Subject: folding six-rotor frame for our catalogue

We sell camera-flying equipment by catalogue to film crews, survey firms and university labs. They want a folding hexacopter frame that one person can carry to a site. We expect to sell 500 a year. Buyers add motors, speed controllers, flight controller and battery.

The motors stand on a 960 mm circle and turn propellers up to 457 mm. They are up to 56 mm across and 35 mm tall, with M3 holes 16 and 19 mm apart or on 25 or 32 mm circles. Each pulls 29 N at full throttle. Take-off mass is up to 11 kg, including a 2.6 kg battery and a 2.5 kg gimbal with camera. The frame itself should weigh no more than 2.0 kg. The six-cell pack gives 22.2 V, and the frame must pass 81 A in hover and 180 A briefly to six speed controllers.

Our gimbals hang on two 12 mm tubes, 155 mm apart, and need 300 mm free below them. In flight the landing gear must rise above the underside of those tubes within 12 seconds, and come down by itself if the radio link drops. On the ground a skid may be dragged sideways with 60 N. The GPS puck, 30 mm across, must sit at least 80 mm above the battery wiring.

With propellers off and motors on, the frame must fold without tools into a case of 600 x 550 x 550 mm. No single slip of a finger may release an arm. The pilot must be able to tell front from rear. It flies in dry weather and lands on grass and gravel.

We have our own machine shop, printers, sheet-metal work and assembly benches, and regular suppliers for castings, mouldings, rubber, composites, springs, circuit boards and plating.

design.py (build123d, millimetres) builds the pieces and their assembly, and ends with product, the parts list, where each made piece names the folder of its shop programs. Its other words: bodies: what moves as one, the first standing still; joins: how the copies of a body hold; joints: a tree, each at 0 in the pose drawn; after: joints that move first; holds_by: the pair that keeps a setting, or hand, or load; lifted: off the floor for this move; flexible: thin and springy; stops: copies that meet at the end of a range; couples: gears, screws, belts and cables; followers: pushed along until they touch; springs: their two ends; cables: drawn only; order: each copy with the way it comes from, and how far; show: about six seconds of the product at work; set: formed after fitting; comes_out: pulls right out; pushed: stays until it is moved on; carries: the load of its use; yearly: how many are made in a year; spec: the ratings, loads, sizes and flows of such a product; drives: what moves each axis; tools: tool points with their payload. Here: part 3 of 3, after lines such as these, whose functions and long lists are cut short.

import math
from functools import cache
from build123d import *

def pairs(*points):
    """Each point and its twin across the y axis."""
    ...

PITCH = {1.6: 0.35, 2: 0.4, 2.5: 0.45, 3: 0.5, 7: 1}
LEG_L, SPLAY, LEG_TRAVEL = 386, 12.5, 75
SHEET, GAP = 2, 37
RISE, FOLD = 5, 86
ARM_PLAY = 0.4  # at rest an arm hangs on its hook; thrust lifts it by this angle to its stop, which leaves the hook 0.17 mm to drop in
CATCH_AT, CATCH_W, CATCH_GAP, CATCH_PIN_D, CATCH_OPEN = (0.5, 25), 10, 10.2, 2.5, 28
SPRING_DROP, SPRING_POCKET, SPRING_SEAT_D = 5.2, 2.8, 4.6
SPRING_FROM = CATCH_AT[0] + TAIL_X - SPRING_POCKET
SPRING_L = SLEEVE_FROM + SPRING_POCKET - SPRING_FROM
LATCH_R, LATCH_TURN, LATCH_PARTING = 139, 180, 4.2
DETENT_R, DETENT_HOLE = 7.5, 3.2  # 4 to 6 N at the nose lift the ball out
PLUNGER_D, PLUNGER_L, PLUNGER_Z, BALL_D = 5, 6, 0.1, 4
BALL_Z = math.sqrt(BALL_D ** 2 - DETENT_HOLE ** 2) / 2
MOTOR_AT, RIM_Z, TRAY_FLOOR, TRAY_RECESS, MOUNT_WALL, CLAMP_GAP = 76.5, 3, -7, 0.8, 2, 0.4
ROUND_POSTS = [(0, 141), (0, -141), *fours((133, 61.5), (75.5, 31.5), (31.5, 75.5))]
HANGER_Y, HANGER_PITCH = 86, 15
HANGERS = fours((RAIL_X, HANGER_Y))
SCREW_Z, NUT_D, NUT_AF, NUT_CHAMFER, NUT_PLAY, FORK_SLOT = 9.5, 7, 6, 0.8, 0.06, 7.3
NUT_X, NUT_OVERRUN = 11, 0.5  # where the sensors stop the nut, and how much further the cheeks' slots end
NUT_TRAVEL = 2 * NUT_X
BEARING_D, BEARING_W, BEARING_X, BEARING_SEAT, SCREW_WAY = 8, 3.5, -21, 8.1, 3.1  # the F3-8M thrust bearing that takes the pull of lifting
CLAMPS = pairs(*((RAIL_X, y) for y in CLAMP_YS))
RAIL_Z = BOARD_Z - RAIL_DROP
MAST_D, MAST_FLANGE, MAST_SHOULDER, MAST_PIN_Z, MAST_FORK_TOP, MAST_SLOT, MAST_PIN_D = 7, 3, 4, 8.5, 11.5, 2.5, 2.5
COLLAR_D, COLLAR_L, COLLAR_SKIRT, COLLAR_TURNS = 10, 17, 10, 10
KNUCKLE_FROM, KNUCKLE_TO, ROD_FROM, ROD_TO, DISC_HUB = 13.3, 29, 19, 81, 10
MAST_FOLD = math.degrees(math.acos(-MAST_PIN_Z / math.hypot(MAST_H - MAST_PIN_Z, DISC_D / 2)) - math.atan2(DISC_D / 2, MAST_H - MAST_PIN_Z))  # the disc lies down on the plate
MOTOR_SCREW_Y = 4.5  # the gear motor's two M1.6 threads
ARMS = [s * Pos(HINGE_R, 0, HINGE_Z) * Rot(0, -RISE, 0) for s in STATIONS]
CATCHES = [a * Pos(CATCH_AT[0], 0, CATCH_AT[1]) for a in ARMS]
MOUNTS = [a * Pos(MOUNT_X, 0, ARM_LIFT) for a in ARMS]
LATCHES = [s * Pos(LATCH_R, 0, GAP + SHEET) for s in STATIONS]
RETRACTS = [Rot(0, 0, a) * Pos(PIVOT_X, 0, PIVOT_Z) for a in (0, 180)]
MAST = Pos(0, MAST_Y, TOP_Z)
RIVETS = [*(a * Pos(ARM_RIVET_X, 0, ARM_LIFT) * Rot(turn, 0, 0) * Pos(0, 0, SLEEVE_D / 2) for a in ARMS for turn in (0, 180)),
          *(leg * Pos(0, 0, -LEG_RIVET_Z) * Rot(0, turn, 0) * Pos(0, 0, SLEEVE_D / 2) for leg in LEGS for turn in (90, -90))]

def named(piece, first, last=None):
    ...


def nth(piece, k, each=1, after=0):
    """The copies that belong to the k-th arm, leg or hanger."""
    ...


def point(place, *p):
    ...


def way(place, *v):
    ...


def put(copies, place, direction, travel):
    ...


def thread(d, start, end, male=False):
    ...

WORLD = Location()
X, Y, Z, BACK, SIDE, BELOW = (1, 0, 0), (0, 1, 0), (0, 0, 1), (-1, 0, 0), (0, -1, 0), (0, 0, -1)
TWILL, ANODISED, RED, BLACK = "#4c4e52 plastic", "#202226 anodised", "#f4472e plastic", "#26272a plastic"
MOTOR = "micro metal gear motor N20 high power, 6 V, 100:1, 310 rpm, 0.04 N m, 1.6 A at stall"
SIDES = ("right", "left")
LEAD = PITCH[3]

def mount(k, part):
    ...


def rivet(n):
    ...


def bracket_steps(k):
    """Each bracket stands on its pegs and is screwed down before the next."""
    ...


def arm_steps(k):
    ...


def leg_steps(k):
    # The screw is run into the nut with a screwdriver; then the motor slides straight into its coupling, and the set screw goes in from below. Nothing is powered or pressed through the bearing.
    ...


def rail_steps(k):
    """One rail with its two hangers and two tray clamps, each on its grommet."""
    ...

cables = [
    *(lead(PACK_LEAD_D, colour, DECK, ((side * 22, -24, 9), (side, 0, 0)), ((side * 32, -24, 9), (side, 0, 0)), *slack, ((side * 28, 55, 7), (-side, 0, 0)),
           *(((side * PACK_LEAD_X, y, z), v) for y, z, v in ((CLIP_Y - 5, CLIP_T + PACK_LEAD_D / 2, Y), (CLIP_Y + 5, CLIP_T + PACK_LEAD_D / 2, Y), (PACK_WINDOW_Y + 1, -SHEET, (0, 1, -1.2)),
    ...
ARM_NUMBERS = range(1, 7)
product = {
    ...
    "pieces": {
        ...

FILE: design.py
        "Gear motor": {"bought": MOTOR, "material": "steel", "finish": "zinc steel", "grams": 8.5, "threads": [thread(1.6, (x, 0, 0), (x, 0, -1.5)) for x, _ in pairs((MOTOR_SCREW_Y, 0))]},
        "Motor shaft": {"bought": MOTOR, "material": "steel", "finish": "steel", "grams": 1.5},
        "XT60 socket": {"bought": "XT60 board socket, upright, 30 A steady, 60 A briefly", "material": "nylon", "finish": "#f2b318 plastic", "inside": "brass", "grams": 3.5},
        "Signal socket": {"bought": "shrouded signal socket 2 x 6, 2.54 mm, 3 A", "material": "nylon", "finish": RED, "grams": 2},
        "Power terminal": {"bought": "insulated board terminal for 10 to 16 mm2 wire, six solder pins, 200 A", "material": "brass", "finish": BLACK, "inside": "brass", "grams": 16},
        "Red battery plug": {"bought": "AS250 bullet plug 8 mm, red, 90 A steady, 250 A briefly", "material": "nylon", "finish": RED, "inside": "brass", "grams": 11},
        "Black battery plug": {"bought": "AS250 bullet plug 8 mm, black, 90 A steady, 250 A briefly", "material": "nylon", "finish": BLACK, "inside": "brass", "grams": 11},
        "Main fuse": {"bought": "MIDI strip fuse 150 A, 32 V, made up with two M5 lugs in a red shrink sleeve", "material": "LDPE", "finish": RED, "inside": "brass", "grams": 22},
        "Foam tape": {"bought": "double-sided foam tape 42 x 28 x 1", "material": "foam", "finish": "grey foam", "grams": 0.6},
    },
    "bodies": {
        "frame": ["Power board-1"],
        **{f"arm {k + 1}": [*nth("Arm root", k), *nth("Catch pin", k), *nth("Catch spring", k), *nth("Arm tube", k), *nth("Rivet", k, 2), *nth("Rivet mandrel", k, 2), mount(k, "tray"), mount(k, "cap"), *nth("Motor plate", k), *nth("Insert", k, 6), *nth("Mount screw", k, 6)] for k in range(6)},
        **{f"catch {n}": named("Catch", n) for n in ARM_NUMBERS},
        **{f"lever {n}": [f"Latch lever-{n}", f"Plunger body-{n}"] for n in ARM_NUMBERS},
        **{f"ball {n}": named("Plunger ball", n) for n in ARM_NUMBERS},
        **{f"{side} leg": [*(c for piece in ("Leg socket", "Pivot pin", "Leg tube", "Tee", "Leg bolt", "Skid bolt", "Skid tube", "Red bumper", "Black bumper") for c in nth(piece, k)), *nth("Rivet", k, 2, 12), *nth("Rivet mandrel", k, 2, 12), *nth("Lock nut", k, 2)] for k, side in enumerate(SIDES)},
        **{f"{side} nut": nth("Barrel nut", k) + nth("Nut magnet", k) for k, side in enumerate(SIDES)},
        **{f"{side} screw": [c for piece in ("Lead screw", "Motor shaft", "Set screw", "Bearing inner ring") for c in nth(piece, k)] for k, side in enumerate(SIDES)},
        "mast": ["Mast knuckle-1", "Mast rod-1", "Mast disc-1"],
        "collar": ["Mast collar-1"],
    },

    # Every screw in a metal thread is set with threadlocker, and the knurled inserts are melted in hot
    "joins": [
        *([c, "Power board-1", "solder"] for c in (*named("XT60 socket", 1, 3), "Signal socket-1", *named("Power terminal", 1, 2))),
        *([c, "Battery tray-1", "rests"] for c in ("Main fuse-1", "Red battery plug-1", "Black battery plug-1")), ["Red battery plug-1", "Main fuse-1", "solder"],
        *([*rivet(n), "crimp"] for n in range(1, len(RIVETS) + 1)),
        ["Foam tape-1", "Power board-1", "glue"], ["Controller board-1", "Foam tape-1", "glue"],
        *(join for k in range(6) for join in (
            [f"Cross pin-{k + 1}", f"Hinge bracket-{k + 1}", "press"], [f"Catch pin-{k + 1}", f"Arm root-{k + 1}", "press"], [f"Plunger body-{k + 1}", f"Latch lever-{k + 1}", "press"],
            *([c, mount(k, "tray"), "press"] for c in nth("Insert", k, 6)))),
        *(join for n in (1, 2) for join in (
            [f"Pivot pin-{n}", f"Leg socket-{n}", "press"], [f"Skid tube-{n}", f"Tee-{n}", "clamp"], [f"Red bumper-{n}", f"Skid tube-{n}", "press"], [f"Black bumper-{n}", f"Skid tube-{n}", "press"],
            [f"Nut magnet-{n}", f"Barrel nut-{n}", "glue"], *([c, f"Rail-{n}", "press"] for c in nth("Rail plug", n - 1, 2)),
            *([c, f"Retract head-{n}", "press"] for c in nth("Pivot bush", n - 1, 2)))),
        *([f"Grommet-{n}", f"Rail-{1 if x > 0 else 2}", "press"] for n, (x, _) in enumerate(HANGERS + CLAMPS, 1)),
        *([f"Grommet-{n}", eye, "press"] for n, eye in enumerate(named("Rail hanger", 1, 4) + named("Tray clamp", 1, 4), 1)),
        ["Mast pin-1", "Mast foot-1", "press"], ["Mast rod-1", "Mast knuckle-1", "glue"], ["Mast disc-1", "Mast rod-1", "glue"],
    ],
    "joints": [
        *(joint for n, arm, catch, latch in zip(ARM_NUMBERS, ARMS, CATCHES, LATCHES) for joint in (
            {"name": f"latch {n}", "type": "hinge", "on": "frame", "moves": f"lever {n}", "at": point(latch, 0, 0, 0), "axis": Z, "holds_by": [f"Plunger ball-{n}", "Top plate-1"]},
            {"name": f"detent {n}", "type": "slide", "on": f"lever {n}", "moves": f"ball {n}", "at": point(latch, -DETENT_R, 0, BALL_Z), "axis": Z, "range": [0, BALL_D / 2 + PLUNGER_Z - BALL_Z]},
            {"name": f"fold {n}", "type": "hinge", "on": "frame", "moves": f"arm {n}", "at": point(arm, 0, 0, 0), "axis": way(arm, *Y), "range": [-ARM_PLAY, FOLD],
             "after": {f"latch {n}": LATCH_TURN, f"catch {n}": CATCH_OPEN}, "holds_by": [f"Catch-{n}", f"Cross pin-{n}"]},
            {"name": f"catch {n}", "type": "hinge", "on": f"arm {n}", "moves": f"catch {n}", "at": point(catch, 0, 0, 0), "axis": way(arm, *SIDE), "range": [0, CATCH_OPEN], "after": {f"latch {n}": LATCH_TURN}})),
        *(joint for n, side, r in zip((1, 2), SIDES, RETRACTS) for joint in (
            {"name": f"{side} leg", "type": "hinge", "on": "frame", "moves": f"{side} leg", "at": point(r, 0, 0, 0), "axis": way(r, *SIDE), "range": [0, LEG_TRAVEL], "lifted": True, "holds_by": [f"Barrel nut-{n}", f"Leg socket-{n}"]},
            {"name": f"{side} nut", "type": "slide", "on": "frame", "moves": f"{side} nut", "at": point(r, NUT_X, 0, SCREW_Z), "axis": way(r, *BACK), "range": [-NUT_OVERRUN, NUT_TRAVEL + NUT_OVERRUN], "lifted": True},
            {"name": f"{side} screw", "type": "hinge", "on": "frame", "moves": f"{side} screw", "at": point(r, BEARING_X, 0, SCREW_Z), "axis": way(r, *X)})),
        {"name": "mast", "type": "hinge", "on": "frame", "moves": "mast", "at": point(MAST, 0, 0, MAST_PIN_Z), "axis": Y, "range": [-MAST_FOLD, MAST_FOLD], "after": {"collar": 360 * COLLAR_TURNS}, "holds_by": ["Mast collar-1", "Mast foot-1"]},
        {"name": "collar", "type": "screw", "on": "mast", "moves": "collar", "at": point(MAST, 0, 0, KNUCKLE_FROM), "axis": Z, "pitch": PITCH[MAST_D], "range": [0, 360 * (KNUCKLE_TO - KNUCKLE_FROM + 1) / PITCH[MAST_D]], "comes_out": True},
    ],
    "stops": [
        *(stop for n in ARM_NUMBERS for stop in (
            *({"joint": f"fold {n}", "at": at, "between": [f"Arm root-{n}", f"Hinge bracket-{n}"]} for at in (-ARM_PLAY, FOLD)),
            *({"joint": f"catch {n}", "at": at, "between": [f"Catch-{n}", f"Arm root-{n}"]} for at in (0, CATCH_OPEN)))),
        *({"joint": f"{side} nut", "at": at, "between": [f"Barrel nut-{n}", f"Retract head-{n}"]} for n, side in enumerate(SIDES, 1) for at in (-NUT_OVERRUN, NUT_TRAVEL + NUT_OVERRUN)),
        *({"joint": f"{side} leg", "at": at, "between": [f"Leg socket-{n}", f"Retract head-{n}"]} for n, side in enumerate(SIDES, 1) for at in (0, LEG_TRAVEL)),
        *({"joint": "mast", "at": at, "between": ["Mast disc-1", "Top plate-1"]} for at in (-MAST_FOLD, MAST_FOLD)),
    ],
    "followers": [*({"joint": f"{side} leg", "between": [f"Leg socket-{n}", f"Barrel nut-{n}"], "pushed": True} for n, side in enumerate(SIDES, 1)),
                  *({"joint": f"detent {n}", "between": [f"Plunger ball-{n}", "Top plate-1"], "toward": -1} for n in ARM_NUMBERS)],
    "couples": [{"follows": f"{side} screw", "drive": f"{side} nut", "ratio": 360 / LEAD, "between": [f"Lead screw-{n}", f"Barrel nut-{n}"]} for n, side in enumerate(SIDES, 1)],
    # Screw, bearing, fork and slots are greased. 0.04 N m on the M3 screw pulls 130 N, and the driver's limit of 1 A gives 310 N, a third of what the bearing bears.
    # Locked, 60 N sideways at the skid put 2 kN on the nut: 80 MPa on its flats and 160 MPa in bending.
    "drives": [{"joint": f"{side} nut", "by": [f"Gear motor-{n}", f"Motor shaft-{n}"], "rated": 130, "peak": 310, "speed": 2.3} for n, side in enumerate(SIDES, 1)],
    "springs": [{"copy": f"Catch spring-{n}", "from": [f"catch {n}", point(a, SPRING_FROM, 0, CATCH_AT[1] - SPRING_DROP)], "to": [f"arm {n}", point(a, SPRING_FROM + SPRING_L, 0, CATCH_AT[1] - SPRING_DROP)]} for n, a in zip(ARM_NUMBERS, ARMS)],
    "cables": cables,
    "order": [
        {"put": ["Power board-1"]},
        put([*named("XT60 socket", 1, 3), "Signal socket-1", *named("Power terminal", 1, 2), "Foam tape-1"], WORLD, Z, 20), put(["Controller board-1", *named("Lead clip", 1, 2)], WORLD, Z, 20),
        put(named("Clip screw", 1, 2), WORLD, Z, 12), put(named("Clip nut", 1, 2), WORLD, BELOW, 10),
        *(step for k in range(6) for step in bracket_steps(k)), *(step for k in range(6) for step in arm_steps(k)),
        *(step for k in range(len(ROUND_POSTS)) for step in (put(nth("Round post", k), WORLD, Z, 20), put(nth("Post screw", k, 1, 18), WORLD, BELOW, 12))),
        *leg_steps(0), *leg_steps(1), *rail_steps(0), *rail_steps(1),
        put(["Battery tray-1"], WORLD, BELOW, 20), put(named("Tray screw", 1, 8), WORLD, BELOW, 12),         {"group": "fused plug", "steps": [{"put": ["Main fuse-1"]}, put(["Red battery plug-1"], WORLD, Y, 12)]},
        put(["@fused plug"], WORLD, Y, 45), put(["Black battery plug-1"], WORLD, Y, 45),
        *({"group": f"lever {n}", "steps": [{"put": named("Latch lever", n)}, put([f"Plunger body-{n}", f"Plunger ball-{n}"], WORLD, BELOW, 10)]} for n in ARM_NUMBERS),
        {"group": "top", "steps": [
            {"put": ["Top plate-1"]}, put(["Mast foot-1"], WORLD, Z, 10), put(named("Mast screw", 1, 2), WORLD, BELOW, 10),
            *(step for n in ARM_NUMBERS for step in (put([f"@lever {n}"], WORLD, Z, 10), put(named("Latch screw", n), WORLD, Z, 25), put(named("Latch nut", n), WORLD, BELOW, 10))),
            put(["Mast knuckle-1"], WORLD, Z, 10), put(["Mast pin-1"], WORLD, Y, 8), put(["Mast collar-1"], WORLD, Z, 30), put(["Mast rod-1"], WORLD, Z, 12), put(["Mast disc-1"], WORLD, Z, 12)]},
        put(["@top"], WORLD, Z, 20), put([*named("Post screw", 1, 18), *named("Bracket screw", 1, 12)], WORLD, Z, 12),
    ],
    "show": [
        {"move": {f"{side} nut": NUT_TRAVEL for side in SIDES}, "seconds": 2, "steady": True},
        {"move": {f"{side} nut": 0 for side in SIDES}, "seconds": 2, "steady": True},
        {"move": {**{f"latch {n}": LATCH_TURN for n in ARM_NUMBERS}, "collar": 360 * COLLAR_TURNS}, "seconds": 0.7},
        {"move": {f"catch {n}": CATCH_OPEN for n in ARM_NUMBERS}, "seconds": 0.3},
        {"move": {**{f"fold {n}": FOLD for n in ARM_NUMBERS}, "mast": MAST_FOLD}, "seconds": 1.5},
        {"move": {**{f"fold {n}": 0 for n in ARM_NUMBERS}, "mast": 0}, "seconds": 1.5},
        {"move": {f"catch {n}": 0 for n in ARM_NUMBERS}, "seconds": 0.2},
        {"move": {**{f"latch {n}": 0 for n in ARM_NUMBERS}, "collar": 0}, "seconds": 0.6},
    ],
    "tools": [{"on": "Rail-1", "at": [0, -HANGER_Y, RAIL_Z], "payload_kg": 2.5}],  # the gimbal hangs between the two rails
    "carries": [{"on": ["Battery tray-1"], "newtons": 26}, {"on": ["Rail-1", "Rail-2"], "newtons": 25}],  # a 20 Ah pack, and a gimbal with its camera
    "spec": {"grams": 2000, "size": [1046, None, 533], "volts": 22.2, "watts": 1800,
             "work": [{"drive": f"{side} nut", "by": "motor", "out": f"{side} leg", "travel": LEG_TRAVEL, "newtons": 360, "rated": 130} for side in SIDES],
             "loads": [{"on": "Motor plate-1", "newtons": 29, "way": way(ARMS[0], *Z), "at": point(MOUNTS[0], MOTOR_AT, 0, RIM_Z + SHEET)}]},
}
